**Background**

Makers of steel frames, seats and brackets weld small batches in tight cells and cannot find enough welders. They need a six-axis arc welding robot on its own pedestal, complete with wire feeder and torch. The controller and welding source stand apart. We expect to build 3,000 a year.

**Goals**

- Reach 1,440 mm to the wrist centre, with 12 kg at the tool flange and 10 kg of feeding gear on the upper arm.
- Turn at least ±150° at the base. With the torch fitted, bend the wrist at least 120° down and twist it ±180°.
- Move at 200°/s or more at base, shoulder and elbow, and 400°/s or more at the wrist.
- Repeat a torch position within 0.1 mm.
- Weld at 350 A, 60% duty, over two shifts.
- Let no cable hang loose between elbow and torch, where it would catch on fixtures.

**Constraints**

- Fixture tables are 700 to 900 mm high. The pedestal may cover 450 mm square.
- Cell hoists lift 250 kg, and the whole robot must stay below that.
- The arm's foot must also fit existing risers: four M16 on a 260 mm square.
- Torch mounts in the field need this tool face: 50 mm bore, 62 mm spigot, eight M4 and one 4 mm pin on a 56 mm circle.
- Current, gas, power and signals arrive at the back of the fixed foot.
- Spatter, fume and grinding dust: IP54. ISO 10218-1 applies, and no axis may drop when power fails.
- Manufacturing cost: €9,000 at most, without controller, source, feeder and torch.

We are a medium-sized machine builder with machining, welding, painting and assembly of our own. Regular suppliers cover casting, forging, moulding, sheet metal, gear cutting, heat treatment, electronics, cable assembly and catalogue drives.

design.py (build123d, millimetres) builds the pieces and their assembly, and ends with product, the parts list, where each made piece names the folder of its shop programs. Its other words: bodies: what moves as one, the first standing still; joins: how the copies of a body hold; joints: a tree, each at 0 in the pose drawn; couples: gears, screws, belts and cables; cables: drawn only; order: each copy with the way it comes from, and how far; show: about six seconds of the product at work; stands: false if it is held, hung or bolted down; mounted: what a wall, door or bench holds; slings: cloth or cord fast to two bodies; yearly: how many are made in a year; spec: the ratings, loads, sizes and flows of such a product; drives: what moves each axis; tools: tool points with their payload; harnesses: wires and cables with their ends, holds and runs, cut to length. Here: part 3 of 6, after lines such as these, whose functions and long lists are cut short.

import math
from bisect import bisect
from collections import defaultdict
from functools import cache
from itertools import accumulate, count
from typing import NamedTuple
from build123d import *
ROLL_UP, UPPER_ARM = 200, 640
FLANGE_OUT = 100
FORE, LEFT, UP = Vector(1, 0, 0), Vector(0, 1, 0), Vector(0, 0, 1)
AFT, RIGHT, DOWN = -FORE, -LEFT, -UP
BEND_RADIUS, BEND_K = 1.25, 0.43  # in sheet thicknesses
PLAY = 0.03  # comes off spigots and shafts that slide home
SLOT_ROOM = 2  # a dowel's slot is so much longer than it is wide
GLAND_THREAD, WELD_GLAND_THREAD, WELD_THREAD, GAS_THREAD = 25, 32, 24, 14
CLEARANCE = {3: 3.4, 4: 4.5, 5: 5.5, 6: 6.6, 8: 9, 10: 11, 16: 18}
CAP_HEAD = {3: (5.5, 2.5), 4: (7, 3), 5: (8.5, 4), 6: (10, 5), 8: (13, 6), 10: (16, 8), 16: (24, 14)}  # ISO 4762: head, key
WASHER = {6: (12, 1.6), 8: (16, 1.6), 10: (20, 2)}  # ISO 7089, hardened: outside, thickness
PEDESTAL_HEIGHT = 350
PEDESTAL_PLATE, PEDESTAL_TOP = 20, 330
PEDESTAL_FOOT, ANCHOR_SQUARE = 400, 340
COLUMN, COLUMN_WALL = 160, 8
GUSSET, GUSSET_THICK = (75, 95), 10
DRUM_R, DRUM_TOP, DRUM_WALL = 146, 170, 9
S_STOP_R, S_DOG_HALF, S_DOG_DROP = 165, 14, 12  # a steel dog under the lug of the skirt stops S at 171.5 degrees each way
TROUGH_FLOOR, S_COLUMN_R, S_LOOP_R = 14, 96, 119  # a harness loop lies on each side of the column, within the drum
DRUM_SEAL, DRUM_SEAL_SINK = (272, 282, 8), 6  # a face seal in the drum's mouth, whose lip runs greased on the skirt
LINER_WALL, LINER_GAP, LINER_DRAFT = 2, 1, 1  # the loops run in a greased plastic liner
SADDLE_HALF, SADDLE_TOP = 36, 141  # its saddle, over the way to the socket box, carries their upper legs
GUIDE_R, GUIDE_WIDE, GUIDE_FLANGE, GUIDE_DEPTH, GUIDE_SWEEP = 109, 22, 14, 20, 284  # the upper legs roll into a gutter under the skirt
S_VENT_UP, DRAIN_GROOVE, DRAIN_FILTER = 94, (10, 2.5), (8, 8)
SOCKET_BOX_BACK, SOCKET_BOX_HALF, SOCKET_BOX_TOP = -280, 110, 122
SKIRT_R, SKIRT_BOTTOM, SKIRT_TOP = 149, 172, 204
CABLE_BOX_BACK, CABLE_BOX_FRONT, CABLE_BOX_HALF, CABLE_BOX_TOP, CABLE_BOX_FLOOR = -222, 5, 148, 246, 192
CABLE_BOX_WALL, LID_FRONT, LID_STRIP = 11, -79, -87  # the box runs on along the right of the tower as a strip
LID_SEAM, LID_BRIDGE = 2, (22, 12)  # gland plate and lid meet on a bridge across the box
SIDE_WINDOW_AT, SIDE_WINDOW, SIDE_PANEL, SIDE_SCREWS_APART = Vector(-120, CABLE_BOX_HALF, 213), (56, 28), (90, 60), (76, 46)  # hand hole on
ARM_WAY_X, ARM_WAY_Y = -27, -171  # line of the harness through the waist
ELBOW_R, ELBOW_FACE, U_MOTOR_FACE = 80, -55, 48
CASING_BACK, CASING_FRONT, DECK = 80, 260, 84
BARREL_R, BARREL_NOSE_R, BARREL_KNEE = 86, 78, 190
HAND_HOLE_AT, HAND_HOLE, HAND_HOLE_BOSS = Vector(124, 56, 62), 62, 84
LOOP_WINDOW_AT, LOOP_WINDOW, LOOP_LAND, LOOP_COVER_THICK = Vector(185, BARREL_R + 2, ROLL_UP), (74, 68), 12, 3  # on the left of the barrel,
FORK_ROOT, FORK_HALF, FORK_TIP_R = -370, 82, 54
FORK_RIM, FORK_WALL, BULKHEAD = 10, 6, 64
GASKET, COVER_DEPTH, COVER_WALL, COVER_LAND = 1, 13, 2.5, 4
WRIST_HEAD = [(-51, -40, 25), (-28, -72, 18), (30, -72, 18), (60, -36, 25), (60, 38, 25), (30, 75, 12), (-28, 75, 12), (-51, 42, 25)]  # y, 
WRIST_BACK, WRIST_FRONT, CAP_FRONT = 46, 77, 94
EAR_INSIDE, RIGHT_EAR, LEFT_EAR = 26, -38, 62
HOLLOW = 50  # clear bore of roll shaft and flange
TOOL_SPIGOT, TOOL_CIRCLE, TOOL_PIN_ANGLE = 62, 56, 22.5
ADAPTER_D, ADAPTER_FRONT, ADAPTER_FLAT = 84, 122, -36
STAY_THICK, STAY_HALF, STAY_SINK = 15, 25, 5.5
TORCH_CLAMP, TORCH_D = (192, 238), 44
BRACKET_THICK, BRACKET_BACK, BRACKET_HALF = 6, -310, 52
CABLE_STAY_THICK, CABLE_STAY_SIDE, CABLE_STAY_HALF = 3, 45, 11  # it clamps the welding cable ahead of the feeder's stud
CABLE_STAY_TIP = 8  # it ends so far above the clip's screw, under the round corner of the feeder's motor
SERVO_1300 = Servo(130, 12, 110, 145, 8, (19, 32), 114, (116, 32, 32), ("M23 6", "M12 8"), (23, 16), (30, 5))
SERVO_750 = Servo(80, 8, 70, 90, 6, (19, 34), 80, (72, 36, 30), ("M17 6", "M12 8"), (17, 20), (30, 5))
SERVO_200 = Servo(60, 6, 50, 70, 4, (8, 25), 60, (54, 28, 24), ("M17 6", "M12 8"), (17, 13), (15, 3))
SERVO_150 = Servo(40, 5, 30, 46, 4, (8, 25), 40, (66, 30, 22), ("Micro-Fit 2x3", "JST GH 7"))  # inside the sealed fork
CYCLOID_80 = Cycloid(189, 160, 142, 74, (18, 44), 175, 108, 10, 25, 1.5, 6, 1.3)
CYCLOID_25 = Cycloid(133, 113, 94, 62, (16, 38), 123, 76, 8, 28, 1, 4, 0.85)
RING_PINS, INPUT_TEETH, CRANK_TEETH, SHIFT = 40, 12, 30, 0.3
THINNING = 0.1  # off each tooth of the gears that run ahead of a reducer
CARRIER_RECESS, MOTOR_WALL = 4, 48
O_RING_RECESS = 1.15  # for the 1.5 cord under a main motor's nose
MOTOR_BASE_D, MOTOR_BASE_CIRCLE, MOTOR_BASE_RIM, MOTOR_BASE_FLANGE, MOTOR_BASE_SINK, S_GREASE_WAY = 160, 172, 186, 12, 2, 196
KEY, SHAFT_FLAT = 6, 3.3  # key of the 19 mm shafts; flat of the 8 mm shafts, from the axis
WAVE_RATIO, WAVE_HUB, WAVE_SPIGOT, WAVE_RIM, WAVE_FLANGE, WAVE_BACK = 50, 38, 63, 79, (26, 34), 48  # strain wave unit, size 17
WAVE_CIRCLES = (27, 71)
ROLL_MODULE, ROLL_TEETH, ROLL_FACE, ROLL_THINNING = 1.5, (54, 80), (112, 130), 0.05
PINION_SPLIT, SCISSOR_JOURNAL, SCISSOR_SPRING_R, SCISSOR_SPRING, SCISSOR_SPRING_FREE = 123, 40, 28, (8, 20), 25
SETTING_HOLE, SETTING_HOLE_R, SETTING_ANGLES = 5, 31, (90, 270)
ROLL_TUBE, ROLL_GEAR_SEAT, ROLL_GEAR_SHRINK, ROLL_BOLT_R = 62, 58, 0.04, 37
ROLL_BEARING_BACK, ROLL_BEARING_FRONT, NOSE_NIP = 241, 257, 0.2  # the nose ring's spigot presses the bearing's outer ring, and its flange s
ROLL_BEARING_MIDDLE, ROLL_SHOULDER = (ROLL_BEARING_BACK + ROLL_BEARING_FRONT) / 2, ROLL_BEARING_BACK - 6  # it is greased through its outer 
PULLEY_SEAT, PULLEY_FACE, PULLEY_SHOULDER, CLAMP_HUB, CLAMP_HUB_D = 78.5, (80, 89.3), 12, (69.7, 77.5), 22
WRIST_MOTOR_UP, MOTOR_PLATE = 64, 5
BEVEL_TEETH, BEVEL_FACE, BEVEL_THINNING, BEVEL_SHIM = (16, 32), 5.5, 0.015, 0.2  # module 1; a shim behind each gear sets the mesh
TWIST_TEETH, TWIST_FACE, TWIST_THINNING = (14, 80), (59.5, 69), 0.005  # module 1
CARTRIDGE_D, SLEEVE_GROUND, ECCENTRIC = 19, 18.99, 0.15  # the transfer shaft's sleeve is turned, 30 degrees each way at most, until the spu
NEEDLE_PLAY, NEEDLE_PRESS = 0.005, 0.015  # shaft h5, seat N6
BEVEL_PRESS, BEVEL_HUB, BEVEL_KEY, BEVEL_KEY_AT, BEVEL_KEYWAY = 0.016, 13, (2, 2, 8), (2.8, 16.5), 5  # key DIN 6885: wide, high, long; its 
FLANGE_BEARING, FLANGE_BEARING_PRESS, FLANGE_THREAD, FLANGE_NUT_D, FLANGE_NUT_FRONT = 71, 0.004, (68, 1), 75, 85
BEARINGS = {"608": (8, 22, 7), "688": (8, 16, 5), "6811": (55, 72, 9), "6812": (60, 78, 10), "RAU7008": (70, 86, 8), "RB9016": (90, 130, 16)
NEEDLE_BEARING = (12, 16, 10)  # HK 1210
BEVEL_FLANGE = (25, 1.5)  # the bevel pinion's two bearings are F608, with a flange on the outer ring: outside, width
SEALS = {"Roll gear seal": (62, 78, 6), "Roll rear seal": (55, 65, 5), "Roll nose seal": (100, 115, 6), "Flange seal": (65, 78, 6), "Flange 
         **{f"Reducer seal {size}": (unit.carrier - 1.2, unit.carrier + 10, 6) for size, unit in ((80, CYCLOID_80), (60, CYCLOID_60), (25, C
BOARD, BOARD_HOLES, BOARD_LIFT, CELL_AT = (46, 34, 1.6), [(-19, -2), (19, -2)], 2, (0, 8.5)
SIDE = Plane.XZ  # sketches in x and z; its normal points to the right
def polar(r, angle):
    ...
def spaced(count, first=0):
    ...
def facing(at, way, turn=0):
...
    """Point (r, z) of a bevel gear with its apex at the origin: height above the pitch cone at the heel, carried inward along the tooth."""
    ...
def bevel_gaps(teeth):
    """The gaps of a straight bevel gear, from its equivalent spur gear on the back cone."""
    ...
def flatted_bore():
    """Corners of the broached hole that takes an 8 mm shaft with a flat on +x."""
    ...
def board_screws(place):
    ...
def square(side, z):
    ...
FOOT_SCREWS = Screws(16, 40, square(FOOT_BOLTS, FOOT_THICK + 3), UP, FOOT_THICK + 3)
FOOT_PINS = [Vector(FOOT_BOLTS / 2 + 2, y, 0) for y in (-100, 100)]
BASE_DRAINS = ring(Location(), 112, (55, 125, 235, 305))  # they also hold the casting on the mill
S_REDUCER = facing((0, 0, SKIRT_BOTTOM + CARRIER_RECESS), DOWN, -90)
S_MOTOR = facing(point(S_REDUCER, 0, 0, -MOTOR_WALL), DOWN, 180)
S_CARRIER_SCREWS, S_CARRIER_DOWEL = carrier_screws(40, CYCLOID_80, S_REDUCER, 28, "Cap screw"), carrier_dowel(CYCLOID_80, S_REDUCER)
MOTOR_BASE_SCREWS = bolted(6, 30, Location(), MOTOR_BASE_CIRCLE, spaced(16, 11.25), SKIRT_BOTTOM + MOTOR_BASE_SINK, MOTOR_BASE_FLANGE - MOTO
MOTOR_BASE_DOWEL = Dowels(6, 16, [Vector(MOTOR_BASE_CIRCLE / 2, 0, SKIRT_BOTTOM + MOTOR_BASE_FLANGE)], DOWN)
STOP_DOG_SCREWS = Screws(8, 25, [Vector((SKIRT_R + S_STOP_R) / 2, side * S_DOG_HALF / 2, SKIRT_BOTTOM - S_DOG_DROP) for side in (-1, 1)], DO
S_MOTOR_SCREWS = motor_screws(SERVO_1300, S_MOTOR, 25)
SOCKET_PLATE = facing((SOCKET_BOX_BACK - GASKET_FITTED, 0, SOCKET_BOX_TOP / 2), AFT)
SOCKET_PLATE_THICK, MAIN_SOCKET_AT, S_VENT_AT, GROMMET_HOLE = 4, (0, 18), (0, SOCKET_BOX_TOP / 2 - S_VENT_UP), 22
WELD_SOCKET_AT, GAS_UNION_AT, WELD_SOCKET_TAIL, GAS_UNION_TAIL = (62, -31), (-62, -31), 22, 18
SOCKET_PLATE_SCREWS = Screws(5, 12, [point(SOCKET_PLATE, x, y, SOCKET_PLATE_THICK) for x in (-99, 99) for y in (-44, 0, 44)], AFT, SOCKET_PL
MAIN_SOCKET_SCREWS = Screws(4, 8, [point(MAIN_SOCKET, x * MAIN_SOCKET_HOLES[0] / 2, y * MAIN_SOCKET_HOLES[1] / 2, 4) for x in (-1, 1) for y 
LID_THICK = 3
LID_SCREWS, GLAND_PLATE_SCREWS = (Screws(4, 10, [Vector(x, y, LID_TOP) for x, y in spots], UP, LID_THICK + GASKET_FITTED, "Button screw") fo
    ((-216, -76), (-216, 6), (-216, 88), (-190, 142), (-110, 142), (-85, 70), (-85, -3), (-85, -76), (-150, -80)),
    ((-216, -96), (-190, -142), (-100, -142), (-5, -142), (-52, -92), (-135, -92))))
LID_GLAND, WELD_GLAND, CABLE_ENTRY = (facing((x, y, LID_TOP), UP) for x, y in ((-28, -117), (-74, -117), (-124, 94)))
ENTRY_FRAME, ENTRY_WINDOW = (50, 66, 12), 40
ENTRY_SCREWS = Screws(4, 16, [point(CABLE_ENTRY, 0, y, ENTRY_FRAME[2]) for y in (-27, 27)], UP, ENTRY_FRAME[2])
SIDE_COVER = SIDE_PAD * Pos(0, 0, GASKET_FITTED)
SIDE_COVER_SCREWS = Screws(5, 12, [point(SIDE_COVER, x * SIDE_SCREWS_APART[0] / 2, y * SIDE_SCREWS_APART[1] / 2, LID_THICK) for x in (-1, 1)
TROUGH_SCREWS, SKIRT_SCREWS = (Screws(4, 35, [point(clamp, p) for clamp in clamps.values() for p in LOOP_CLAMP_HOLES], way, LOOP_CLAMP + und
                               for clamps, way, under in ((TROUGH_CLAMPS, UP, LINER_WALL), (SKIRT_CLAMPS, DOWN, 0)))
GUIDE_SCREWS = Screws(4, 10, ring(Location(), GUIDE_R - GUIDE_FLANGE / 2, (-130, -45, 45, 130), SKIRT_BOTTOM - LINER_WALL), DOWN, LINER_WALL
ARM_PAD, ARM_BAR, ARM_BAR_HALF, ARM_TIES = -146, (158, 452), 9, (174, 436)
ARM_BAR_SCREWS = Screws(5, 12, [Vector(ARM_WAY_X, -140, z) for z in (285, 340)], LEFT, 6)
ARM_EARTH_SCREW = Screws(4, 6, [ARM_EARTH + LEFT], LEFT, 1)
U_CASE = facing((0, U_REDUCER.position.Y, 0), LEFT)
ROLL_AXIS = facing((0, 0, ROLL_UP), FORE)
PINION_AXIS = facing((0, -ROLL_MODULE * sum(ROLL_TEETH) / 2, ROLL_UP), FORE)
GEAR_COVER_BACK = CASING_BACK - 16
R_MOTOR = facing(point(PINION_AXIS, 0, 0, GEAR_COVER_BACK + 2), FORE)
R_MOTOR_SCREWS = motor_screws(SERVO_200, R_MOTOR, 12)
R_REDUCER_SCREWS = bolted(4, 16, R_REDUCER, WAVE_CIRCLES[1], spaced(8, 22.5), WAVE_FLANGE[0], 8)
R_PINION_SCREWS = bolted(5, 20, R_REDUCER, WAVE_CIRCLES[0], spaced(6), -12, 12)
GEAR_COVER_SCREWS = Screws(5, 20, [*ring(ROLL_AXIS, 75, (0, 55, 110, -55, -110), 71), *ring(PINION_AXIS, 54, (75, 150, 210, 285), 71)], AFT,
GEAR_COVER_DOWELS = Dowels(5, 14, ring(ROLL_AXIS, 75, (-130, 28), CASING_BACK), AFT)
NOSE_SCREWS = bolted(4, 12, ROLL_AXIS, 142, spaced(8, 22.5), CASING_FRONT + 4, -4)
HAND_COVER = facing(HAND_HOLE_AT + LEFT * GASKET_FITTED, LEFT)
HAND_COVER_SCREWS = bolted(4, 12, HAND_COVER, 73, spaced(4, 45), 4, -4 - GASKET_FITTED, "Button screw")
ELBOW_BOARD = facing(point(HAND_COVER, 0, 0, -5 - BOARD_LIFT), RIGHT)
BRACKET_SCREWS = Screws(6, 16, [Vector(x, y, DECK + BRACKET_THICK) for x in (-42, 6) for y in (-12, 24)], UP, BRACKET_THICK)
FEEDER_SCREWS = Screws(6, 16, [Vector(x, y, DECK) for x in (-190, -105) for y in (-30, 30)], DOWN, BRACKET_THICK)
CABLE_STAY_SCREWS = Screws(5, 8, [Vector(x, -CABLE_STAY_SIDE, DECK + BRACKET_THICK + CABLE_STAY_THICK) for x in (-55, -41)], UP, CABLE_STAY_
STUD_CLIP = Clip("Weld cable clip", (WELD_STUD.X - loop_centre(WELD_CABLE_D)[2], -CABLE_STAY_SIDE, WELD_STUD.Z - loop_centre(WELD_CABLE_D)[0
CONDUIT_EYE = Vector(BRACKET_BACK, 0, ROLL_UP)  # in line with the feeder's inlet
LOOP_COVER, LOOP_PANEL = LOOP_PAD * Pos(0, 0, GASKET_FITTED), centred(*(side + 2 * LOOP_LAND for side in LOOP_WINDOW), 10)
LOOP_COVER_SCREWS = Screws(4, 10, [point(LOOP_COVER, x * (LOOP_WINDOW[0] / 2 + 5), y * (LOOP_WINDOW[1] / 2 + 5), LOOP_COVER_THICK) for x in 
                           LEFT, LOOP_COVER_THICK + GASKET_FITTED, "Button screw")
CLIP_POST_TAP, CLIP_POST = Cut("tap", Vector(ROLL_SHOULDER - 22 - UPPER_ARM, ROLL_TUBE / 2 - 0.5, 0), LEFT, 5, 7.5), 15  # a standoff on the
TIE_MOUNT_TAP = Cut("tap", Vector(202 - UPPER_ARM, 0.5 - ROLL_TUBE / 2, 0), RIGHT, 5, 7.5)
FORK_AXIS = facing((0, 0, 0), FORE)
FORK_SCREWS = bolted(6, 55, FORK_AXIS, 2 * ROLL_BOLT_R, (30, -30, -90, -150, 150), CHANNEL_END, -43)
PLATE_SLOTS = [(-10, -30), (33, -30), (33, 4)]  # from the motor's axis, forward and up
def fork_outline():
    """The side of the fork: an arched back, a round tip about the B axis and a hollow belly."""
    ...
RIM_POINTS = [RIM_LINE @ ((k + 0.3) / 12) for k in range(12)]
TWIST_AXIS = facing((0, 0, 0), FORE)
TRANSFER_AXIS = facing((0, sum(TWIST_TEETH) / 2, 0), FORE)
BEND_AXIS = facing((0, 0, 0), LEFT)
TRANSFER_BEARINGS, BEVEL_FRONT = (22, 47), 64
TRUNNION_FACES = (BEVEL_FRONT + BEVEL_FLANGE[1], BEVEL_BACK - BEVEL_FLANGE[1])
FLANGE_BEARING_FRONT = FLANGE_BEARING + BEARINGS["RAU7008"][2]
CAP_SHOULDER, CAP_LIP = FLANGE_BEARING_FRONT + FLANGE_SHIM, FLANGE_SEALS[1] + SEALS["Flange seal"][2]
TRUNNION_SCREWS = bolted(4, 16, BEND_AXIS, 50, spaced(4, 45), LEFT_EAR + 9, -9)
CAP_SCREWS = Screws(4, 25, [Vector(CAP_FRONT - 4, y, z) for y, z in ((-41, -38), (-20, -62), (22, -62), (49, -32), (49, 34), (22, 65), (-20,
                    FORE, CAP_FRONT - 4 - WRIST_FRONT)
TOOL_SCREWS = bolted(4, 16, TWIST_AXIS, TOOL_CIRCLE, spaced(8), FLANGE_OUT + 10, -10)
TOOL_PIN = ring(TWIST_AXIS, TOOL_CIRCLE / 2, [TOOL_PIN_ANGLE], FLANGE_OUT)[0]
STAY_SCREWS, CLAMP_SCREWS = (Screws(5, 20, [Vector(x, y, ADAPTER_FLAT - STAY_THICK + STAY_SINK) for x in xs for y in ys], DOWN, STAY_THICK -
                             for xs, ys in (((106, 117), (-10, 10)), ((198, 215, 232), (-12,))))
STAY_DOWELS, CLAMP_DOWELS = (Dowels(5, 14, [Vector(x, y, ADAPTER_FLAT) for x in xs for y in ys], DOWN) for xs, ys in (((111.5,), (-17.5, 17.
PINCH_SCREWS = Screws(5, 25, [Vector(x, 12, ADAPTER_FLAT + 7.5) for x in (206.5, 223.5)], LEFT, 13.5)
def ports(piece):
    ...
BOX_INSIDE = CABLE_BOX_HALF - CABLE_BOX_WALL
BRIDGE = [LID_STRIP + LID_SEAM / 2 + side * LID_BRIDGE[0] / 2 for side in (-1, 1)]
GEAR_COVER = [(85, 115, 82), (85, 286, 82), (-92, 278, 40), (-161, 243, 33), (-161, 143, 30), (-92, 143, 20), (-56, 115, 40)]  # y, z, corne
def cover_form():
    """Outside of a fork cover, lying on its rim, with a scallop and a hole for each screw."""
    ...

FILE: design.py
@cache
def cover_room():
    with BuildPart() as room:
        add(drafted(inset(fork_outline(), 3.5), Plane.XY, COVER_DEPTH - COVER_WALL, edge=2, draft=6))
        with Locations(*RIM_POINTS):
            Cone(7.2, 8, COVER_DEPTH, align=(Align.CENTER, Align.CENTER, Align.MIN), mode=Mode.SUBTRACT)
    return room.part


def make_right_cover():
    with BuildPart() as part:
        add(cover_form())
        add(cover_room(), mode=Mode.SUBTRACT)
    return part.part


def make_left_cover():
    with BuildPart() as part:
        mirror(make_right_cover(), Plane.XY)
    return part.part


# ================================================================ mouldings in the trough
LINER_TOP = DRUM_TOP - DRUM_SEAL_SINK - 1
SADDLE = [(-SADDLE_HALF, 0, 0), (SADDLE_HALF, 0, 0), (SADDLE_HALF - 7.5, SADDLE_TOP, 18), (7.5 - SADDLE_HALF, SADDLE_TOP, 18)]


def liner_form(wall=0):
    """The ring that the liner fills; with wall, the room inside it."""
    inner, outer, lean = S_COLUMN_R + 1 + LINER_GAP, DRUM_R - DRUM_WALL - 1 - LINER_GAP, (LINER_TOP - TROUGH_FLOOR - wall) * math.tan(math.radians(LINER_DRAFT))
    return spun([(inner + wall - lean, LINER_TOP, 0), (inner + wall, TROUGH_FLOOR + wall, 4 - wall), (outer - wall, TROUGH_FLOOR + wall, 15 - wall), (outer - wall + lean, LINER_TOP, 0)])


def under_saddle(wall=0):
    return prism(inset(SADDLE, wall), Plane.YZ, -DRUM_R, 0)


def make_trough_liner():
    with BuildPart() as saddle:
        add(liner_form())
        add(under_saddle(), mode=Mode.INTERSECT)
        add(under_saddle(LINER_WALL), mode=Mode.SUBTRACT)
        split(bisect_by=Plane.XY.offset(SADDLE_TOP - 24))
    with BuildPart() as part:
        add(liner_form())
        add([liner_form(LINER_WALL), under_saddle()], mode=Mode.SUBTRACT)
        add(saddle.part)
        for points, d in ((BASE_DRAINS, DRAIN_FILTER[0]), (TROUGH_SCREWS.points, CLEARANCE[5])):
            with Locations(*points):
                Hole(d / 2)
    return part.part


def guide_lines():
    """The back and the inside of the gutter's section, each from the edge of its flange to its outer lip."""
    lean, roof, low, lip = GUIDE_DEPTH * math.tan(math.radians(LINER_DRAFT)), SKIRT_BOTTOM - LINER_WALL, SKIRT_BOTTOM - GUIDE_DEPTH, GUIDE_R + GUIDE_WIDE
    edge, rib = GUIDE_R - GUIDE_FLANGE, GUIDE_R - LINER_WALL
    return ([(edge, SKIRT_BOTTOM, 0), (lip + LINER_WALL - lean, SKIRT_BOTTOM, 12 + LINER_WALL), (lip + LINER_WALL, low, 0)],
            [(edge, roof, 0), (rib, roof, 1), (rib + lean, low, 0.5), (GUIDE_R - lean, low, 0.5), (GUIDE_R, roof, 2), (lip - lean, roof, 12), (lip, low, 0.8)])


def make_loop_guide():
    back, inside = guide_lines()
    with BuildPart() as part:
        revolve(Rot(0, 0, -GUIDE_SWEEP / 2) * (Plane.XZ * outline(back + inside[::-1])), Axis.Z, GUIDE_SWEEP)
        with Locations(*GUIDE_SCREWS.points):
            Hole(CLEARANCE[GUIDE_SCREWS.size] / 2)
    return part.part


# ================================================================ milled pieces
def milled(corners, start, end, cuts):
    """A piece of one outline (y, z) from x = start to end."""
    with BuildPart() as part:
        extrude(Plane.YZ.offset(start) * outline(corners), end - start)
        machine(cuts)
    return part.part


GEAR_COVER_CUTS = [
    Cut("seat", point(ROLL_AXIS, 0, 0, CASING_BACK), FORE, housing_d("6811"), BEARINGS["6811"][2] + 0.3),  # this bearing floats; the crossed rollers locate the shaft
    Cut("mill", point(ROLL_AXIS, 0, 0, CASING_BACK - 9), FORE, 62, 2.5),
    Cut("seat", point(ROLL_AXIS, 0, 0, GEAR_COVER_BACK), AFT, *SEALS["Roll rear seal"][1:]),
    Cut("seat", point(PINION_AXIS, 0, 0, CASING_BACK), FORE, WAVE_BACK, 3.5),
    Cut("sink", point(PINION_AXIS, 0, 0, CASING_BACK), FORE, 24, 14.5),
    *R_REDUCER_SCREWS.taps(), *GEAR_COVER_DOWELS.holes(),
    Cut("mill", R_MOTOR.position, AFT, 84, 0, 2), Cut("seat", R_MOTOR.position, AFT, SERVO_200.spigot, 3.5), *R_MOTOR_SCREWS.taps(),
    *GEAR_COVER_SCREWS.holes(sink=7), *ports("gear cover"),
]
FLANGE_CAP_CUTS = [
    Cut("seat", FORE * WRIST_FRONT, AFT, housing_d("RAU7008"), CAP_SHOULDER - WRIST_FRONT),
    Cut("seat", FORE * CAP_SHOULDER, AFT, SEALS["Flange seal"][1], CAP_LIP - CAP_SHOULDER),
    Cut("mill", FORE * CAP_LIP, AFT, 66, CAP_FRONT - CAP_LIP + 0.5),
    *CAP_SCREWS.holes(sink=4),
]
CLAMP_BLOCK = [(-29, ADAPTER_FLAT, 6), (29, ADAPTER_FLAT, 6), (29, 27, 24), (-29, 27, 24)]  # y, z, corner radius

CLAMP_CUTS = [
    *CLAMP_SCREWS.taps(), *CLAMP_DOWELS.seats(), *PINCH_SCREWS.holes(sink=17, past=-1), *PINCH_SCREWS.taps(),
    Cut("seat", FORE * TORCH_CLAMP[1], FORE, TORCH_D, TORCH_CLAMP[1] - TORCH_CLAMP[0] + 0.5),
]
CLAMP_SLIT = 3
STOP_DOG = oblong(SKIRT_R, S_STOP_R, -S_DOG_HALF, S_DOG_HALF, 2)
STAY = oblong(FLANGE_OUT - 2, TORCH_CLAMP[1] + 2, -STAY_HALF, STAY_HALF, 5)
STAY_CUTS = [*STAY_SCREWS.holes(sink=STAY_SINK), *CLAMP_SCREWS.holes(sink=STAY_SINK), STAY_DOWELS.slot(), CLAMP_DOWELS.slot(),
             *(Cut("ream", p, UP, pins.d, STAY_THICK + 1) for pins in (STAY_DOWELS, CLAMP_DOWELS) for p in pins.points)]


def make_gear_cover():
    return milled(GEAR_COVER, GEAR_COVER_BACK, CASING_BACK, GEAR_COVER_CUTS)


def make_flange_cap():
    return milled(WRIST_HEAD, WRIST_FRONT, CAP_FRONT, FLANGE_CAP_CUTS)


def make_stop_dog():
    with BuildPart() as part:
        extrude(Plane.XY.offset(SKIRT_BOTTOM) * outline(STOP_DOG), -S_DOG_DROP)
        machine(STOP_DOG_SCREWS.holes())
    return part.part


def make_torch_stay():
    with BuildPart() as part:
        extrude(Plane.XY.offset(ADAPTER_FLAT) * outline(STAY), -STAY_THICK)
        machine(STAY_CUTS)
    return part.part


def make_torch_clamp():
    with BuildPart() as part:
        add(milled(CLAMP_BLOCK, *TORCH_CLAMP, CLAMP_CUTS))
        add(block(*TORCH_CLAMP, -CLAMP_SLIT / 2, CLAMP_SLIT / 2, ADAPTER_FLAT, 0), mode=Mode.SUBTRACT)
    return part.part


# ================================================================ turned pieces and gears; z is the coordinate along their axis on the link
def turned(form, cuts=(), less=()):
    with BuildPart() as part:
        revolve(form.section(), Axis.Z)
        if cuts:
            machine(cuts)
        if less:
            add(less, mode=Mode.SUBTRACT)
    return part.part


def input_gear(servo, unit, reach):
    """Blank of an input gear, measured from the motor's face; its teeth begin at reach."""
    tip, end = tip_d(unit.module, INPUT_TEETH, SHIFT), reach + 10
    return Turned(8, [(35, servo.shaft[1] + 3.5), (tip - 4.5 * unit.module - 0.4, reach), (tip, end)], [(servo.shaft[0] + 0.02, servo.shaft[1]), (5.5 if unit is CYCLOID_80 else 4.5, end)], 0.3)


def spring_pockets(way, seat):
    """Half of the room for each scissor spring, in a face that looks along way. Each spring bears on the end at seat (1 or -1), whose corners are drilled free."""
    (d, fitted), cuts = SCISSOR_SPRING, []
    half = d / 2 + 0.2
    for angle in spaced(2):
        floor = Plane(Rot(0, 0, angle) * Pos(SCISSOR_SPRING_R, 0, PINION_SPLIT - way.Z * half))
        cuts += [Flat("pocket", floor, oblong(-half, half, *sorted((seat * fitted / 2, -seat * (fitted / 2 + 2.5))), 2.1), way.Z * half),
                 *(Cut("sink", floor.from_local_coords((x * (half - 1), seat * (fitted / 2 - 1), 0)), way, 3.5, 0, half) for x in (-1, 1))]
    return cuts


def setting_holes(form, way):
    return [Cut("ream", p, way, SETTING_HOLE, form.end - form.start + 1) for p in ring(Location(), SETTING_HOLE_R, SETTING_ANGLES, PINION_SPLIT)]


def broached(start, end):
    return prism([(x, y, 0) for x, y in flatted_bore()], Plane.XY, start, end)


INPUT_GEAR = input_gear(SERVO_1300, CYCLOID_80, MOTOR_WALL + 1)
U_INPUT_GEAR = input_gear(SERVO_750, CYCLOID_25, U_MOTOR_FACE - U_CASE.position.Y - 11)
INPUT_KEYWAY, U_INPUT_KEYWAY = ([Flat("pocket", Plane.XY.offset(servo.shaft[1] - 1), oblong(4, 15, -KEY / 2, KEY / 2, KEY / 2), 9 - servo.shaft[1])] for servo in (SERVO_1300, SERVO_750))
MOTOR_BASE = Turned(SKIRT_BOTTOM, [(MOTOR_BASE_RIM, SKIRT_BOTTOM + MOTOR_BASE_FLANGE), (MOTOR_BASE_D - 0.1, S_MOTOR.position.Z)],
                    [(CYCLOID_80.carrier, S_REDUCER.position.Z), (38, S_MOTOR.position.Z - 5 - O_RING_RECESS), (50, S_MOTOR.position.Z - 5), (SERVO_1300.spigot, S_MOTOR.position.Z)])
MOTOR_BASE_CUTS = [*S_CARRIER_SCREWS.holes(sink=20), *S_CARRIER_DOWEL.holes(S_REDUCER.position), *S_MOTOR_SCREWS.taps(), *MOTOR_BASE_SCREWS.holes(sink=MOTOR_BASE_SINK),
                   Cut("ream", MOTOR_BASE_DOWEL.points[0] + DOWN * MOTOR_BASE_FLANGE, DOWN, MOTOR_BASE_DOWEL.d, MOTOR_BASE_FLANGE + 1)]
MOTOR_BASE_DRILLINGS = [Cut("drill", Vector(0, MOTOR_BASE_D / 2, S_GREASE_WAY), LEFT, 6, 63)]
ROLL_SHAFT = Turned(GEAR_COVER_BACK - 1, [(journal_d("6811"), 104), (ROLL_GEAR_SEAT + ROLL_GEAR_SHRINK, ROLL_FACE[1]), (ROLL_TUBE, ROLL_SHOULDER),
                                          (SEALS["Roll nose seal"][0], ROLL_BEARING_BACK), (journal_d("RB9016"), 274)], [(HOLLOW, 274)])
ROLL_SHAFT_CUTS = [*within(FORK_AXIS * Pos(0, 0, -UPPER_ARM), FORK_SCREWS.taps()), Cut("drill", Vector(0, ROLL_BOLT_R, ROLL_SHAFT.end), UP, 11, 40),
                   Flat("pocket", Plane.YZ.offset(27), oblong(-4, 4, 105, 125, 4), 4)]  # seat of a DIN 6885-3 key 8 x 5
ROLL_SHAFT_CUTS += within(FORK_AXIS * Pos(0, 0, -UPPER_ARM), [cut for tap in (CLIP_POST_TAP, TIE_MOUNT_TAP) for cut in (Cut("sink", tap.at, tap.way, 10, 0, 1), tap)])
ROLL_GEAR = Turned(103, [(78, ROLL_FACE[0]), (tip_d(ROLL_MODULE, ROLL_TEETH[1]), ROLL_FACE[1])], [(ROLL_GEAR_SEAT, ROLL_FACE[1])])
ROLL_KEYWAY = (8.02, 32.2)
PINION_TIP = tip_d(ROLL_MODULE, ROLL_TEETH[0])
ROLL_PINION = Turned(ROLL_FACE[0], [(PINION_TIP, PINION_SPLIT)], [(WAVE_HUB, ROLL_FACE[0] + 2), (16, PINION_SPLIT)])
ROLL_PINION_CUTS = [*(Cut("drill", p, UP, CLEARANCE[5], 10) for p in ring(Location(), WAVE_CIRCLES[0] / 2, spaced(6), PINION_SPLIT)), *spring_pockets(UP, 1),
                    *setting_holes(ROLL_PINION, UP)]
SCISSOR_GEAR = Turned(PINION_SPLIT, [(PINION_TIP, ROLL_FACE[1])], [(SCISSOR_JOURNAL, ROLL_FACE[1])])
SCISSOR_GEAR_CUTS = spring_pockets(DOWN, -1) + setting_holes(SCISSOR_GEAR, DOWN)
SCISSOR_HUB = Turned(PINION_SPLIT - 4, [(ROLL_PINION.inside[-1][0] - PLAY, PINION_SPLIT), (SCISSOR_JOURNAL - PLAY, ROLL_FACE[1] + 0.1), (48, ROLL_FACE[1] + 2.5)], edge=0.3)
SCISSOR_HUB_CUTS = within(PINION_AXIS, R_PINION_SCREWS.holes(sink=6.5, past=-8))
ROLL_SPACER = Turned(CASING_BACK, [(61, ROLL_GEAR.start)], [(55.2, ROLL_GEAR.start)], 0.2)
SEAL_COLLAR = Turned(ROLL_BEARING_FRONT, [(SEALS["Roll nose seal"][0], UPPER_ARM + FORK_ROOT)], [(journal_d("RB9016") + 0.08, UPPER_ARM + FORK_ROOT)])
NOSE_RING = Turned(ROLL_BEARING_FRONT, [(housing_d("RB9016") - 0.15, CASING_FRONT + NOSE_NIP), (2 * BARREL_NOSE_R, CASING_FRONT + 8.5)],
                   [(112, CASING_FRONT + 2), (SEALS["Roll nose seal"][1], CASING_FRONT + 8.5)])
NOSE_RING_CUTS = within(ROLL_AXIS, NOSE_SCREWS.holes(sink=4.5))
HAND_HOLE_COVER = Turned(-5, [(HAND_HOLE - 0.3, 0), (HAND_HOLE_BOSS, 4)], edge=0.8)
HAND_COVER_CUTS = within(HAND_COVER, HAND_COVER_SCREWS.holes(past=0) + board_screws(ELBOW_BOARD).taps())
HOLLOW_FLANGE = Turned(48.5, [(SEALS["Flange rear seal"][0], 58), (60, TWIST_FACE[0]), (tip_d(1, TWIST_TEETH[1], -SHIFT), TWIST_FACE[1]), (FLANGE_NUT_D, FLANGE_BEARING),
                              (BEARINGS["RAU7008"][0] + FLANGE_BEARING_PRESS, FLANGE_BEARING_FRONT - 0.3), (FLANGE_THREAD[0], FLANGE_NUT_FRONT), (SEALS["Flange seal"][0], 95), (TOOL_SPIGOT - 0.01, FLANGE_OUT)],
                       [(HOLLOW, FLANGE_OUT)], 0.3)
FLANGE_THREAD_SPAN, FLANGE_NUT_RELIEF = (FLANGE_BEARING_FRONT + 1.3, FLANGE_NUT_FRONT), FLANGE_BEARING_FRONT + 2.5  # the nut is counterbored to pass over the thread's run-out
FLANGE_NUT = Turned(FLANGE_BEARING_FRONT, [(FLANGE_NUT_D, FLANGE_NUT_FRONT)], [(FLANGE_THREAD[0] + 0.5, FLANGE_NUT_RELIEF), (FLANGE_THREAD[0] - FLANGE_THREAD[1], FLANGE_NUT_FRONT)], 0.3)
FLANGE_NUT_NOTCHES = [Cut("sink", p, UP, 4, 3) for p in ring(Location(), FLANGE_NUT_D / 2 + 0.5, spaced(4, 45), FLANGE_NUT_FRONT)]  # for a pin socket
FLANGE_CUTS = within(TWIST_AXIS, [*TOOL_SCREWS.taps(8), Cut("ream", TOOL_PIN, FORE, 4, 6)])
TRANSFER_SHOULDER = TRANSFER_BEARINGS[0] + BEARINGS["688"][2]  # the end screw clamps gear, shim and inner ring against it
TRANSFER_SHAFT = Turned(7.8, [(journal_d("688"), TRANSFER_SHOULDER), (10.4, TRANSFER_BEARINGS[1] - 1), (NEEDLE_BEARING[0] - NEEDLE_PLAY, TWIST_FACE[0] - 0.5),
                              (tip_d(1, TWIST_TEETH[0], SHIFT), TWIST_FACE[1] + 0.5)], edge=0.3)
TRANSFER_CUTS = [Cut("tap", UP * TRANSFER_SHAFT.start, DOWN, 4, 9),
                 Flat("pocket", Plane.YZ.offset(BEVEL_KEY_AT[0]), centred(BEVEL_KEY[0], BEVEL_KEY[2], BEVEL_KEY[0] / 2, (0, BEVEL_KEY_AT[1])), 1.5)]
ECCENTRIC_SLEEVE = Turned(TRANSFER_BEARINGS[0], [(CARTRIDGE_D + 0.5, WRIST_FRONT)],  # its outside is then ground off centre
                          [(BEARINGS["688"][1], TRANSFER_SHOULDER), (14, TRANSFER_BEARINGS[1]), (NEEDLE_BEARING[1] - NEEDLE_PRESS, TRANSFER_BEARINGS[1] + NEEDLE_BEARING[2]), (17, WRIST_FRONT)], 0)
SLEEVE_TAIL = [Flat("pocket", Plane.YZ, oblong(-15, 15, 57.5, WRIST_FRONT + 6, 4.5), -10)]  # a half shell beside the flange's gear, by which it is turned
TRUNNION = Turned(LEFT_EAR - 3, [(40 - PLAY, LEFT_EAR), (journal_d("6812"), LEFT_EAR + 10), (65, 75), (30, TRUNNION_FACES[1])],
                  [(36, TRUNNION_FACES[0]), (BEARINGS["608"][1] - 0.01, TRUNNION_FACES[1])], 0.3)  # M7 seat
TRUNNION_CUTS = within(BEND_AXIS, TRUNNION_SCREWS.holes(sink=4))
TORCH_ADAPTER = Turned(FLANGE_OUT - 4, [(ADAPTER_D, ADAPTER_FRONT)], [(TOOL_SPIGOT + 0.02, FLANGE_OUT), (44, ADAPTER_FRONT)])
ADAPTER_CUTS = [*within(TWIST_AXIS, [*TOOL_SCREWS.holes(sink=12), Cut("ream", TOOL_PIN + FORE * (ADAPTER_FRONT - FLANGE_OUT), FORE, 4, ADAPTER_FRONT - FLANGE_OUT + 1)]),
                Flat("face", SIDE.offset(-ADAPTER_FLAT), oblong(-24, 24, 95, ADAPTER_FRONT + 1), 7), *within(TWIST_AXIS, [*STAY_SCREWS.taps(12), *STAY_DOWELS.seats()]),
                Dowels(4, 12, [point(TWIST_AXIS.inverse(), TOOL_PIN)], UP).slot(UP * FLANGE_OUT, SLOT_ROOM / 2)]  # a short slot, clear of the spigot


def hobbed(form, module, teeth, span, shift=0.0, cuts=(), less=(), thinning=THINNING):
    return turned(form, cuts, [*tooth_gaps(module, teeth, span, shift, thinning), *less])


def make_input_gear():
    return hobbed(INPUT_GEAR, CYCLOID_80.module, INPUT_TEETH, (INPUT_GEAR.end - 10, INPUT_GEAR.end), SHIFT, INPUT_KEYWAY)


def make_u_input_gear():
    return hobbed(U_INPUT_GEAR, CYCLOID_25.module, INPUT_TEETH, (U_INPUT_GEAR.end - 10, U_INPUT_GEAR.end), SHIFT, U_INPUT_KEYWAY)


def make_motor_base():
    return turned(MOTOR_BASE, MOTOR_BASE_CUTS + MOTOR_BASE_DRILLINGS)


def make_roll_shaft():
    return turned(ROLL_SHAFT, ROLL_SHAFT_CUTS)


def make_roll_gear():
    width, to = ROLL_KEYWAY
    return hobbed(ROLL_GEAR, ROLL_MODULE, ROLL_TEETH[1], ROLL_FACE, less=[block(0, to, -width / 2, width / 2, ROLL_GEAR.start, ROLL_GEAR.end)], thinning=ROLL_THINNING)


def make_roll_pinion():
    return hobbed(ROLL_PINION, ROLL_MODULE, ROLL_TEETH[0], (ROLL_PINION.start, ROLL_PINION.end), cuts=ROLL_PINION_CUTS, thinning=ROLL_THINNING)


def make_scissor_gear():
    return hobbed(SCISSOR_GEAR, ROLL_MODULE, ROLL_TEETH[0], (SCISSOR_GEAR.start, SCISSOR_GEAR.end), cuts=SCISSOR_GEAR_CUTS, thinning=ROLL_THINNING)


def make_scissor_hub():
    return turned(SCISSOR_HUB, SCISSOR_HUB_CUTS)


def make_roll_spacer():
    return turned(ROLL_SPACER)


def make_seal_collar():
    return turned(SEAL_COLLAR)


def make_nose_ring():
    return turned(NOSE_RING, NOSE_RING_CUTS)


def make_hand_hole_cover():
    return turned(HAND_HOLE_COVER, HAND_COVER_CUTS)


def make_hollow_flange():
    return hobbed(HOLLOW_FLANGE, 1, TWIST_TEETH[1], TWIST_FACE, -SHIFT, FLANGE_CUTS, thinning=TWIST_THINNING)


def make_transfer_shaft():
    return hobbed(TRANSFER_SHAFT, 1, TWIST_TEETH[0], (TWIST_FACE[0] - 0.5, TRANSFER_SHAFT.end), SHIFT, TRANSFER_CUTS, thinning=TWIST_THINNING)


def make_eccentric_sleeve():
    with BuildPart() as part:
        add(turned(ECCENTRIC_SLEEVE, SLEEVE_TAIL))
        add(rod((0, ECCENTRIC, 0), UP, SLEEVE_GROUND, 2 * WRIST_FRONT), mode=Mode.INTERSECT)
    return part.part


def make_flange_nut():
    thread = Cut("mill", UP * FLANGE_NUT.end, UP, FLANGE_THREAD[0], FLANGE_NUT.end - FLANGE_NUT.start)
    return turned(FLANGE_NUT, [thread, *FLANGE_NUT_NOTCHES])


def make_trunnion():
    return turned(TRUNNION, TRUNNION_CUTS)


def make_torch_adapter():
    return turned(TORCH_ADAPTER, ADAPTER_CUTS)


def bevel_blank(teeth, nose, back):
    """Section of a bevel gear: its nose, the front and face cones of the teeth, then the back."""
    cones = [on_cone(teeth, -1.6, BEVEL_FACE), on_cone(teeth, 1, BEVEL_FACE), on_cone(teeth, 1)]
    return [(*p, 0) for p in ((0, nose), (cones[0][0] - 0.5, nose), *cones, (cones[-1][0], back[0][1]), *back, (0, back[-1][1]))]


PINION_SHOULDER, PINION_END = BEVEL_FRONT - BEVEL_SHIM - TRANSFER_AXIS.position.Y, 42
BEVEL_GEAR = bevel_blank(BEVEL_TEETH[1], 7.5, [(BEVEL_HUB / 2, 11), (BEVEL_HUB / 2, TRANSFER_BEARINGS[0] - BEVEL_SHIM)])
BEVEL_PINION = bevel_blank(BEVEL_TEETH[0], 11.6, [(5.2, 16.6), (5.2, PINION_SHOULDER), *((journal_d("608") / 2, z) for z in (PINION_SHOULDER, PINION_END))])
BEVEL_PINION_CUTS = [Cut("tap", UP * PINION_END, UP, 4, 9), Flat("pocket", Plane.XY.offset(PINION_SHOULDER + 13.7), oblong(SHAFT_FLAT, 12, -9, 9, 4), 13)]


def bevel(blank, teeth):
    with BuildPart() as part:
        revolve(Plane.XZ * outline(blank), Axis.Z)
        add(bevel_gaps(teeth), mode=Mode.SUBTRACT)
    return part.part


def make_bevel_gear():  # the pair is bought lapped; its spiral teeth are drawn straight
    with BuildPart() as part:
        add(bevel(BEVEL_GEAR, BEVEL_TEETH[1]))
        add([rod((0, 0, 0), UP, journal_d("688") - BEVEL_PRESS, 30), block(0, BEVEL_KEYWAY, -BEVEL_KEY[0] / 2, BEVEL_KEY[0] / 2, 0, 30)], mode=Mode.SUBTRACT)
    return part.part


def make_bevel_pinion():
    with BuildPart() as part:
        add(bevel(BEVEL_PINION, BEVEL_TEETH[0]))
        machine(BEVEL_PINION_CUTS)
    return part.part


# ================================================================ sheet, plate and board
def sheet_part(sheet):
    t = sheet.thickness
    with BuildPart() as blank:
        extrude(sheet.flat(), t, dir=UP)
        for x, y, size in sheet.taps:
            with Locations((x, y, t)):
                Hole(size / 2)
    if not sheet.bend:
        return blank.part
    start, angle = sheet.bend
    hinge = Axis((start, 0, t * (1 + BEND_RADIUS)), RIGHT)
    with BuildPart() as part:
        add(blank.part.split(Plane.YZ.offset(start), Keep.BOTTOM))
        revolve(part.faces().sort_by(Axis.X)[-1], hinge, angle)
        add(blank.part.split(Plane.YZ.offset(start + sheet.allowance), Keep.TOP).translate(AFT * sheet.allowance).rotate(hinge, angle))
    return part.part


def punched(screws, place=Location()):
    return [(*tuple(point(place.inverse(), p))[:2], CLEARANCE[screws.size]) for p in screws.points]


BRACKET = Pos(0, 0, DECK) * Rot(0, 0, 180)
BRACKET_BEND = -BRACKET_BACK - BRACKET_THICK * (1 + BEND_RADIUS)
EYE_IN_FLAT = BRACKET_BEND + bend_allowance(BRACKET_THICK, 90) + CONDUIT_EYE.Z - DECK - BRACKET_THICK * (1 + BEND_RADIUS)
CABLE_STAY, CABLE_STAY_BEND = BRACKET * Pos(0, 0, BRACKET_THICK), -STUD_CLIP.at[0] - CABLE_STAY_THICK * BEND_RADIUS
CLIP_IN_FLAT = CABLE_STAY_BEND + bend_allowance(CABLE_STAY_THICK, 90) + STUD_CLIP.at[2] - CABLE_STAY.position.Z - CABLE_STAY_THICK * (1 + BEND_RADIUS)
ARM_BAR_PLACE = facing((0, ARM_PAD, 0), RIGHT)
LID, GLAND_PLATE = oblong(CABLE_BOX_BACK, LID_FRONT, LID_STRIP + LID_SEAM, CABLE_BOX_HALF, 5), oblong(CABLE_BOX_BACK, CABLE_BOX_FRONT - 2, -CABLE_BOX_HALF, LID_STRIP, 8)
SOCKET_PANEL = centred(214, SOCKET_BOX_TOP - 6, 6)
SHEETS = {
    "Pedestal top": Sheet(PEDESTAL_PLATE, centred(PEDESTAL_TOP, PEDESTAL_TOP, 8), [(0, 0, 100)], taps=[(p.X, p.Y, 16) for p in FOOT_SCREWS.points]),
    "Pedestal foot": Sheet(PEDESTAL_PLATE, centred(PEDESTAL_FOOT, PEDESTAL_FOOT, 12), [(0, 0, 100), *((p.X, p.Y, 30) for p in square(ANCHOR_SQUARE, 0))]),
    "Gusset": Sheet(GUSSET_THICK, [(12, 0, 0), (GUSSET[0], 0, 0), (GUSSET[0], 10, 3), (10, GUSSET[1], 3), (0, GUSSET[1], 0), (0, 12, 0)]),
    "Socket plate": Sheet(SOCKET_PLATE_THICK, SOCKET_PANEL,
                          [*punched(SOCKET_PLATE_SCREWS, SOCKET_PLATE), (*S_VENT_AT, GROMMET_HOLE), (*WELD_SOCKET_AT, WELD_THREAD + 0.4), (*GAS_UNION_AT, GAS_THREAD + 0.4)],
                          [centred(108, 35, 3, MAIN_SOCKET_AT)], [(x, y, 4) for x, y, _ in punched(MAIN_SOCKET_SCREWS, SOCKET_PLATE)]),
    "Socket gasket": Sheet(GASKET, SOCKET_PANEL, punched(SOCKET_PLATE_SCREWS, SOCKET_PLATE), [centred(182, 100, 8)]),

    "Box lid": Sheet(LID_THICK, LID, punched(LID_SCREWS), [centred(ENTRY_WINDOW, ENTRY_WINDOW, 4, tuple(CABLE_ENTRY.position))], [(p.X, p.Y, ENTRY_SCREWS.size) for p in ENTRY_SCREWS.points]),
    "Lid gasket": Sheet(GASKET, LID, punched(LID_SCREWS), [oblong(CABLE_BOX_BACK + CABLE_BOX_WALL, LID_FRONT - 12, BRIDGE[1], BOX_INSIDE, 12)]),
    "Gland plate": Sheet(LID_THICK, GLAND_PLATE, [*punched(GLAND_PLATE_SCREWS), *((gland.position.X, gland.position.Y, thread + 0.4)
                                                                                 for gland, thread in ((LID_GLAND, GLAND_THREAD), (WELD_GLAND, WELD_GLAND_THREAD)))]),
    "Gland gasket": Sheet(GASKET, GLAND_PLATE, punched(GLAND_PLATE_SCREWS), [oblong(CABLE_BOX_BACK + CABLE_BOX_WALL, CABLE_BOX_FRONT - CABLE_BOX_WALL, -BOX_INSIDE, BRIDGE[0], 14)]),
    "Harness bar": Sheet(6, oblong(ARM_WAY_X - ARM_BAR_HALF, ARM_WAY_X + ARM_BAR_HALF, *ARM_BAR, 5), taps=[(p.X, p.Z, s.size) for s in (ARM_BAR_SCREWS, ARM_EARTH_SCREW) for p in s.points]),
    "Feeder bracket": Sheet(BRACKET_THICK, [(-18, -40, 8), (70, -40, 30), (100, -BRACKET_HALF, 30), (215, -BRACKET_HALF, 30), (BRACKET_BEND - 16, -24, 20), (EYE_IN_FLAT + 18, -24, 12),
                                            (EYE_IN_FLAT + 18, 24, 12), (BRACKET_BEND - 16, 24, 20), (215, BRACKET_HALF, 30), (30, BRACKET_HALF, 10), (4, 24, 15), (-18, 24, 8)],
                            [*punched(BRACKET_SCREWS, BRACKET), *punched(FEEDER_SCREWS, BRACKET), (EYE_IN_FLAT, -CONDUIT_EYE.Y, 16.4)],
                            taps=[(x, y, CABLE_STAY_SCREWS.size) for x, y, _ in punched(CABLE_STAY_SCREWS, BRACKET)], bend=(BRACKET_BEND, 90)),
    "Cable stay": Sheet(CABLE_STAY_THICK, oblong(32, CLIP_IN_FLAT + CABLE_STAY_TIP, CABLE_STAY_SIDE - CABLE_STAY_HALF, CABLE_STAY_SIDE + CABLE_STAY_HALF, 4),
                        punched(CABLE_STAY_SCREWS, BRACKET), taps=[(CLIP_IN_FLAT, CABLE_STAY_SIDE, STUD_CLIP.screw.size)], bend=(CABLE_STAY_BEND, 90)),
    "Motor plate": Sheet(MOTOR_PLATE, [(-20, -37, 3), (42, -37, 3), (42, 11, 3), (20, 21, 3), (-20, 21, 5)], [(0, 0, SERVO_150.spigot + 0.2)],
                         [centred(7.5, 4.5, 2.25, at) for at in PLATE_SLOTS], [(*polar(SERVO_150.circle / 2, a), 4) for a in spaced(4, 45)]),
    "Cover gasket": Sheet(GASKET, fork_outline(), [(p.X, p.Y, 4.5) for p in RIM_POINTS], [inset(fork_outline(), FORK_RIM)]),
    "Hand hole gasket": Sheet(GASKET, centred(HAND_HOLE_BOSS, HAND_HOLE_BOSS, HAND_HOLE_BOSS / 2), [*punched(HAND_COVER_SCREWS, HAND_COVER), (0, 0, HAND_HOLE + 1)]),
    "Loop cover": Sheet(LOOP_COVER_THICK, LOOP_PANEL, punched(LOOP_COVER_SCREWS, LOOP_COVER)),
    "Loop gasket": Sheet(GASKET, LOOP_PANEL, punched(LOOP_COVER_SCREWS, LOOP_COVER), [centred(*LOOP_WINDOW, 10)]),
    "Side cover": Sheet(LID_THICK, centred(*SIDE_PANEL, 7), punched(SIDE_COVER_SCREWS, SIDE_COVER)),
    "Side gasket": Sheet(GASKET, centred(*SIDE_PANEL, 7), punched(SIDE_COVER_SCREWS, SIDE_COVER), [centred(*SIDE_WINDOW, 11)]),
}


def make_pedestal_top():
    with BuildPart() as part:
        add(sheet_part(SHEETS["Pedestal top"]))
        with Locations(*(p + UP * PEDESTAL_PLATE for p in FOOT_PINS)):
            Hole(6)
    return part.part


def make_pedestal_foot():
    return sheet_part(SHEETS["Pedestal foot"])


def make_pedestal_column():
    with BuildPart() as part:
        with BuildSketch():
            RectangleRounded(COLUMN, COLUMN, 2 * COLUMN_WALL)
            RectangleRounded(COLUMN - 2 * COLUMN_WALL, COLUMN - 2 * COLUMN_WALL, COLUMN_WALL, mode=Mode.SUBTRACT)
        extrude(amount=PEDESTAL_HEIGHT - 2 * PEDESTAL_PLATE)
    return part.part


def make_gusset():
    return sheet_part(SHEETS["Gusset"])


def make_socket_plate():
    return sheet_part(SHEETS["Socket plate"])


def make_box_lid():
    return sheet_part(SHEETS["Box lid"])


def make_gland_plate():
    return sheet_part(SHEETS["Gland plate"])


def make_gland_gasket():
    return sheet_part(SHEETS["Gland gasket"])


def make_harness_bar():
    return sheet_part(SHEETS["Harness bar"])


def make_feeder_bracket():
    return sheet_part(SHEETS["Feeder bracket"])


def make_motor_plate():
    return sheet_part(SHEETS["Motor plate"])


def make_cover_gasket():
    return sheet_part(SHEETS["Cover gasket"])


def make_hand_hole_gasket():
    return sheet_part(SHEETS["Hand hole gasket"])


def make_loop_cover():
    return sheet_part(SHEETS["Loop cover"])


def make_loop_gasket():
    return sheet_part(SHEETS["Loop gasket"])


def make_side_cover():
    return sheet_part(SHEETS["Side cover"])


def make_side_gasket():
    return sheet_part(SHEETS["Side gasket"])


def make_cable_stay():
    return sheet_part(SHEETS["Cable stay"])


def make_lid_gasket():
    return sheet_part(SHEETS["Lid gasket"])


def make_socket_gasket():
    return sheet_part(SHEETS["Socket gasket"])


def make_multiport_board():  # joins two encoders, their backup cell and the controller's serial line
    with BuildPart() as part:
        with BuildSketch():
            Rectangle(*BOARD[:2])
            with Locations(*BOARD_HOLES):
                Circle(1.6, mode=Mode.SUBTRACT)
        extrude(amount=BOARD[2])
    return part.part


# ================================================================ bought pieces
def stepped(start, outside, inside=(), edge=0.0):
    return turned(Turned(start, outside, inside, edge))


def hexagon(across, start, end):
    return prism([(*polar(across / math.sqrt(3), a), 0) for a in spaced(6)], Plane.XY, start, end)


def make_cap_screw(size, length):
    head, key = CAP_HEAD[size]
    return turned(Turned(-length, [(size, 0), (head, size)], edge=size / 12), less=[hexagon(key, 0.45 * size, size)])


def make_washer_screw(size, length):
    """A cap screw with a captive washer, whose underside is the origin."""
    outside, thick = WASHER[size]
    with BuildPart() as part:
        add(make_cap_screw(size, length).moved(Pos(0, 0, thick)))
        add(rod((0, 0, 0), UP, outside, thick))
    return part.part


def make_button_screw(size, length, flange=0):
    r, high = 0.95 * size, 0.55 * size
    rim = [(flange / 2, 0, 0), (flange / 2, 0.8, 0), (r, 0.8, 0)] if flange else [(r, 0, 0), (r, 0.15 * high, 0)]
    with BuildPart() as part:
        add(spun([(0, -length, 0), (size / 2, -length, 0), (size / 2, 0, 0), *rim, (0.75 * r, 0.7 * high, 0), (0.42 * r, high, 0), (0, high, 0)]))
        add(hexagon(0.6 * size, 0.4 * high, high), mode=Mode.SUBTRACT)
    return part.part


def make_plug(d, length):
    """A grease plug or set screw, from its top face down."""
    return turned(Turned(-length, [(d, 0)], edge=0.4), less=[hexagon(round(d / 2), -length / 2, 0)])


def make_ring(bore, outside, width):
    return stepped(0, [(outside, width)], [(bore, width)])


def make_dowel(d, length):
    return stepped(0, [(d, length)], edge=d / 10)


def make_key(width, height, length):
    with BuildPart() as part:
        with BuildSketch():
            SlotOverall(length, width)
        extrude(amount=height)
    return part.part


def make_bearing_ring(name, outer):
    """One ring of a bearing; the outer one carries the row of balls or rollers, drawn as a bead that runs in the inner one."""
    bore, outside, width = BEARINGS[name]
    third, middle = (outside - bore) / 3, (outside + bore) / 2
    if outer:
        return stepped(0, [(outside, width)], [(outside - third, 0.25 * width), (middle - 0.7 * third, 0.75 * width), (outside - third, width)])
    return stepped(0, [(bore + third, 0.25 * width - 0.02), (middle - 0.7 * third - 0.04, 0.75 * width + 0.02), (bore + third, width)], [(bore, width)])


def make_flanged_outer_ring(name):
    with BuildPart() as part:
        add(make_bearing_ring(name, outer=True))
        add(make_ring(BEARINGS[name][1], *BEVEL_FLANGE))
    return part.part


def make_greased_outer_ring(name):
    """An outer ring with a groove round it, from which two holes lead to the rollers."""
    _, outside, width = BEARINGS[name]
    with BuildPart() as part:
        add(make_bearing_ring(name, outer=True))
        add(spun(centred(1, 2.5, 0, (outside / 2, width / 2))), mode=Mode.SUBTRACT)
        add(rod((-outside, 0, width / 2), FORE, 2, 2 * outside), mode=Mode.SUBTRACT)
    return part.part


def make_seal(name):
    shaft, outside, width = SEALS[name]
    lip, rim = shaft / 2, outside / 2
    with BuildPart() as part:
        with BuildSketch(Plane.XZ):
            Polygon((lip, 1.5), (lip + 1, 0.5), (lip + 2.5, 0.5), (lip + 2.5, width - 1.5), (rim - 1.5, width - 1.5), (rim - 1.5, 0), (rim, 0), (rim, width), (lip + 0.8, width), align=None)
        revolve(axis=Axis.Z)
    return part.part


def make_drum_seal():
    """A steel-backed ring with a lip that leans outward, so that dust and spray press it shut."""
    bore, rim, high = DRUM_SEAL[0] / 2, DRUM_SEAL[1] / 2, DRUM_SEAL[2]
    with BuildPart() as part:
        with BuildSketch(Plane.XZ):
            Polygon((bore, 0), (rim, 0), (rim, 3.5), (bore + 2, 3.5), (bore + 2, 4.3), (rim + 1.5, high - 0.6), (rim + 0.9, high + 0.3), (bore, 4.8), align=None)
        revolve(axis=Axis.Z)
    return part.part


def make_o_ring():
    with BuildPart() as part:
        Torus(46 / 2 + 0.75, 0.75)
    return part.part


def servo_outline(servo):
    """The section of a motor's frame: a square with its corners taken off for the screws."""
    half = servo.body / 2
    corner = min((servo.circle - CAP_HEAD[servo.screw][0]) / 2 - 0.8, 1.08 * half) * math.sqrt(2) - half
    return [(*tuple(Vector(half, y).rotate(Axis.Z, a))[:2], half / 4) for a in spaced(4) for y in (-corner, corner)]


def servo_sockets(servo):
    """Mouths of the power and encoder sockets, which open toward +x."""
    stator, brake, encoder = servo.lengths
    if servo.socket:
        return Vector(servo.body / 2 + servo.socket[1], 0, -stator + servo.socket[0] / 2 + 5.5), Vector(0.44 * servo.body + 12, 0, -stator - brake - encoder / 2)
    return Vector(servo.body / 2 + 3, 0, -stator + 9), Vector(0.44 * servo.body + 3, 0, -stator - brake - encoder / 2)


def servo_bearing_size(servo):
    return (20, 42, 12) if servo.shaft[0] > 8 else (8, 19, 6)


def servo_bearing_places(servo):
    return Pos(0, 0, -servo_bearing_size(servo)[2] - 1), Pos(0, 0, 2 - servo.lengths[0])


def servo_nose(servo):
    return 5 if servo.shaft[0] > 8 else 2.5


def cooling_grooves(half, start, end):
    """The gaps between the ribs on three sides of a large motor."""
    return [block(half - 4, half + 1, y - 3.5, y + 3.5, start, end).rotate(Axis.Z, angle) for angle in (90, 180, 270) for y in (-18, -6, 6, 18)]


def make_stator(servo):
    journal, seat, wide = servo_bearing_size(servo)
    length, mouth, nose = servo.lengths[0], servo_sockets(servo)[0], servo_nose(servo)
    room = Turned(-length, [(journal + 1, 2 - length), (seat, 2 + wide - length), (0.82 * servo.body, 9 + wide - length), (0.55 * servo.body + 1, -wide - 8),
                            (0.82 * servo.body, -wide - 1), (seat, -1), (journal + 1, nose)], edge=0)
    with BuildPart() as part:
        extrude(outline(centred(servo.square, servo.square, servo.square / 10)), -servo.flange)
        extrude(outline(servo_outline(servo)), -length)
        add(rod((0, 0, 0), UP, servo.spigot - PLAY, nose))
        if servo.seal:
            add(rod(UP * nose, DOWN, *servo.seal), mode=Mode.SUBTRACT)
        if servo is SERVO_1300:
            add(cooling_grooves(servo.body / 2, -length, -servo.flange - 6), mode=Mode.SUBTRACT)
        if servo.socket:
            thread = servo.socket[0]
            add([prism(centred(thread + 11, thread + 10, 4, (0, mouth.Z)), Plane.YZ, servo.body / 2 - 2, mouth.X - 11), rod(mouth, AFT, thread + 4, 12)])
            add(rod(mouth, AFT, thread, 3), mode=Mode.SUBTRACT)
        else:
            add(prism(centred(13, 10, 1, (0, mouth.Z)), Plane.YZ, servo.body / 2 - 1, mouth.X))
            add(prism(centred(10.2, 7.2, 0, (0, mouth.Z)), Plane.YZ, mouth.X - 5, mouth.X), mode=Mode.SUBTRACT)
        revolve(room.section(), Axis.Z, mode=Mode.SUBTRACT)
        with PolarLocations(servo.circle / 2, 4, 45):
            Hole(CLEARANCE[servo.screw] / 2, servo.flange)
    return part.part


def make_rotor(servo):
    (d, reach), (stator, brake, encoder), (journal, _, wide) = servo.shaft, servo.lengths, servo_bearing_size(servo)
    back = -stator - brake
    form = Turned(back - 9, [(0.55 * servo.body, back - 7), (journal - 2, -stator - 10), (0.7 * servo.body, -stator - 6), (journal - 0.04, 2.05 + wide - stator),
                             (journal + 4, 9 + wide - stator), (0.55 * servo.body, -wide - 8), (journal + 4, -wide - 1.05), (journal - 0.04, 5), (d - 0.02, reach)], edge=0)
    with BuildPart() as part:  # code disc, brake disc, magnets and shaft
        revolve(form.section(), Axis.Z)
        if d > 8:
            add(block(d / 2 - 3.5, d / 2 + 2.4, 0.01 - KEY / 2, KEY / 2 - 0.01, 11, reach - 2))
        else:
            add(block(SHAFT_FLAT, d, -d, d, PULLEY_SEAT - BULKHEAD, reach), mode=Mode.SUBTRACT)
        machine(shaft_thread(servo))
    return part.part


def shaft_thread(servo):
    return [Cut("tap", UP * servo.shaft[1], UP, 5 if servo is SERVO_1300 else 4, 12)]


def make_motor_bearing(servo):
    return make_ring(*servo_bearing_size(servo))


def make_motor_seal(servo):
    (outside, width), nose = servo.seal, servo_nose(servo)
    return stepped(nose - width, [(outside, nose)], [(servo_bearing_size(servo)[0] - 0.04, nose)])


def make_brake(servo):
    stator, brake, _ = servo.lengths
    with BuildPart() as part:
        extrude(Plane.XY.offset(-stator) * outline(inset(servo_outline(servo), 1)), -brake)
        if servo is SERVO_1300:
            add(cooling_grooves(servo.body / 2, -stator - brake, -stator), mode=Mode.SUBTRACT)
        revolve(Turned(-stator - brake, [(servo_bearing_size(servo)[0], -stator - 10.3), (0.74 * servo.body, -stator)], edge=0).section(), Axis.Z, mode=Mode.SUBTRACT)
    return part.part


def make_encoder(servo):
    front, mouth, r = -sum(servo.lengths[:2]), servo_sockets(servo)[1], 0.44 * servo.body
    back = front - servo.lengths[2]
    with BuildPart() as part:
        add(spun([(0, back, 0), (r, back, r / 4), (r, front, 0), (0.7 * r, front, 0), (0.7 * r, front - 12, 0), (0, front - 12, 0)], Rot(0, 0, 180)))
        if servo.socket:
            add(rod(mouth, AFT, 15, 15))
            add(rod(mouth, AFT, 12, 3), mode=Mode.SUBTRACT)
        else:
            add(prism(centred(13, 7, 1, (0, mouth.Z)), Plane.YZ, r - 3, mouth.X))
            add(prism(centred(10.2, 4.4, 0, (0, mouth.Z)), Plane.YZ, mouth.X - 3, mouth.X), mode=Mode.SUBTRACT)
    return part.part


def crank_points(unit):
    return ring(Location(), unit.module * (INPUT_TEETH + CRANK_TEETH) / 2, spaced(3))
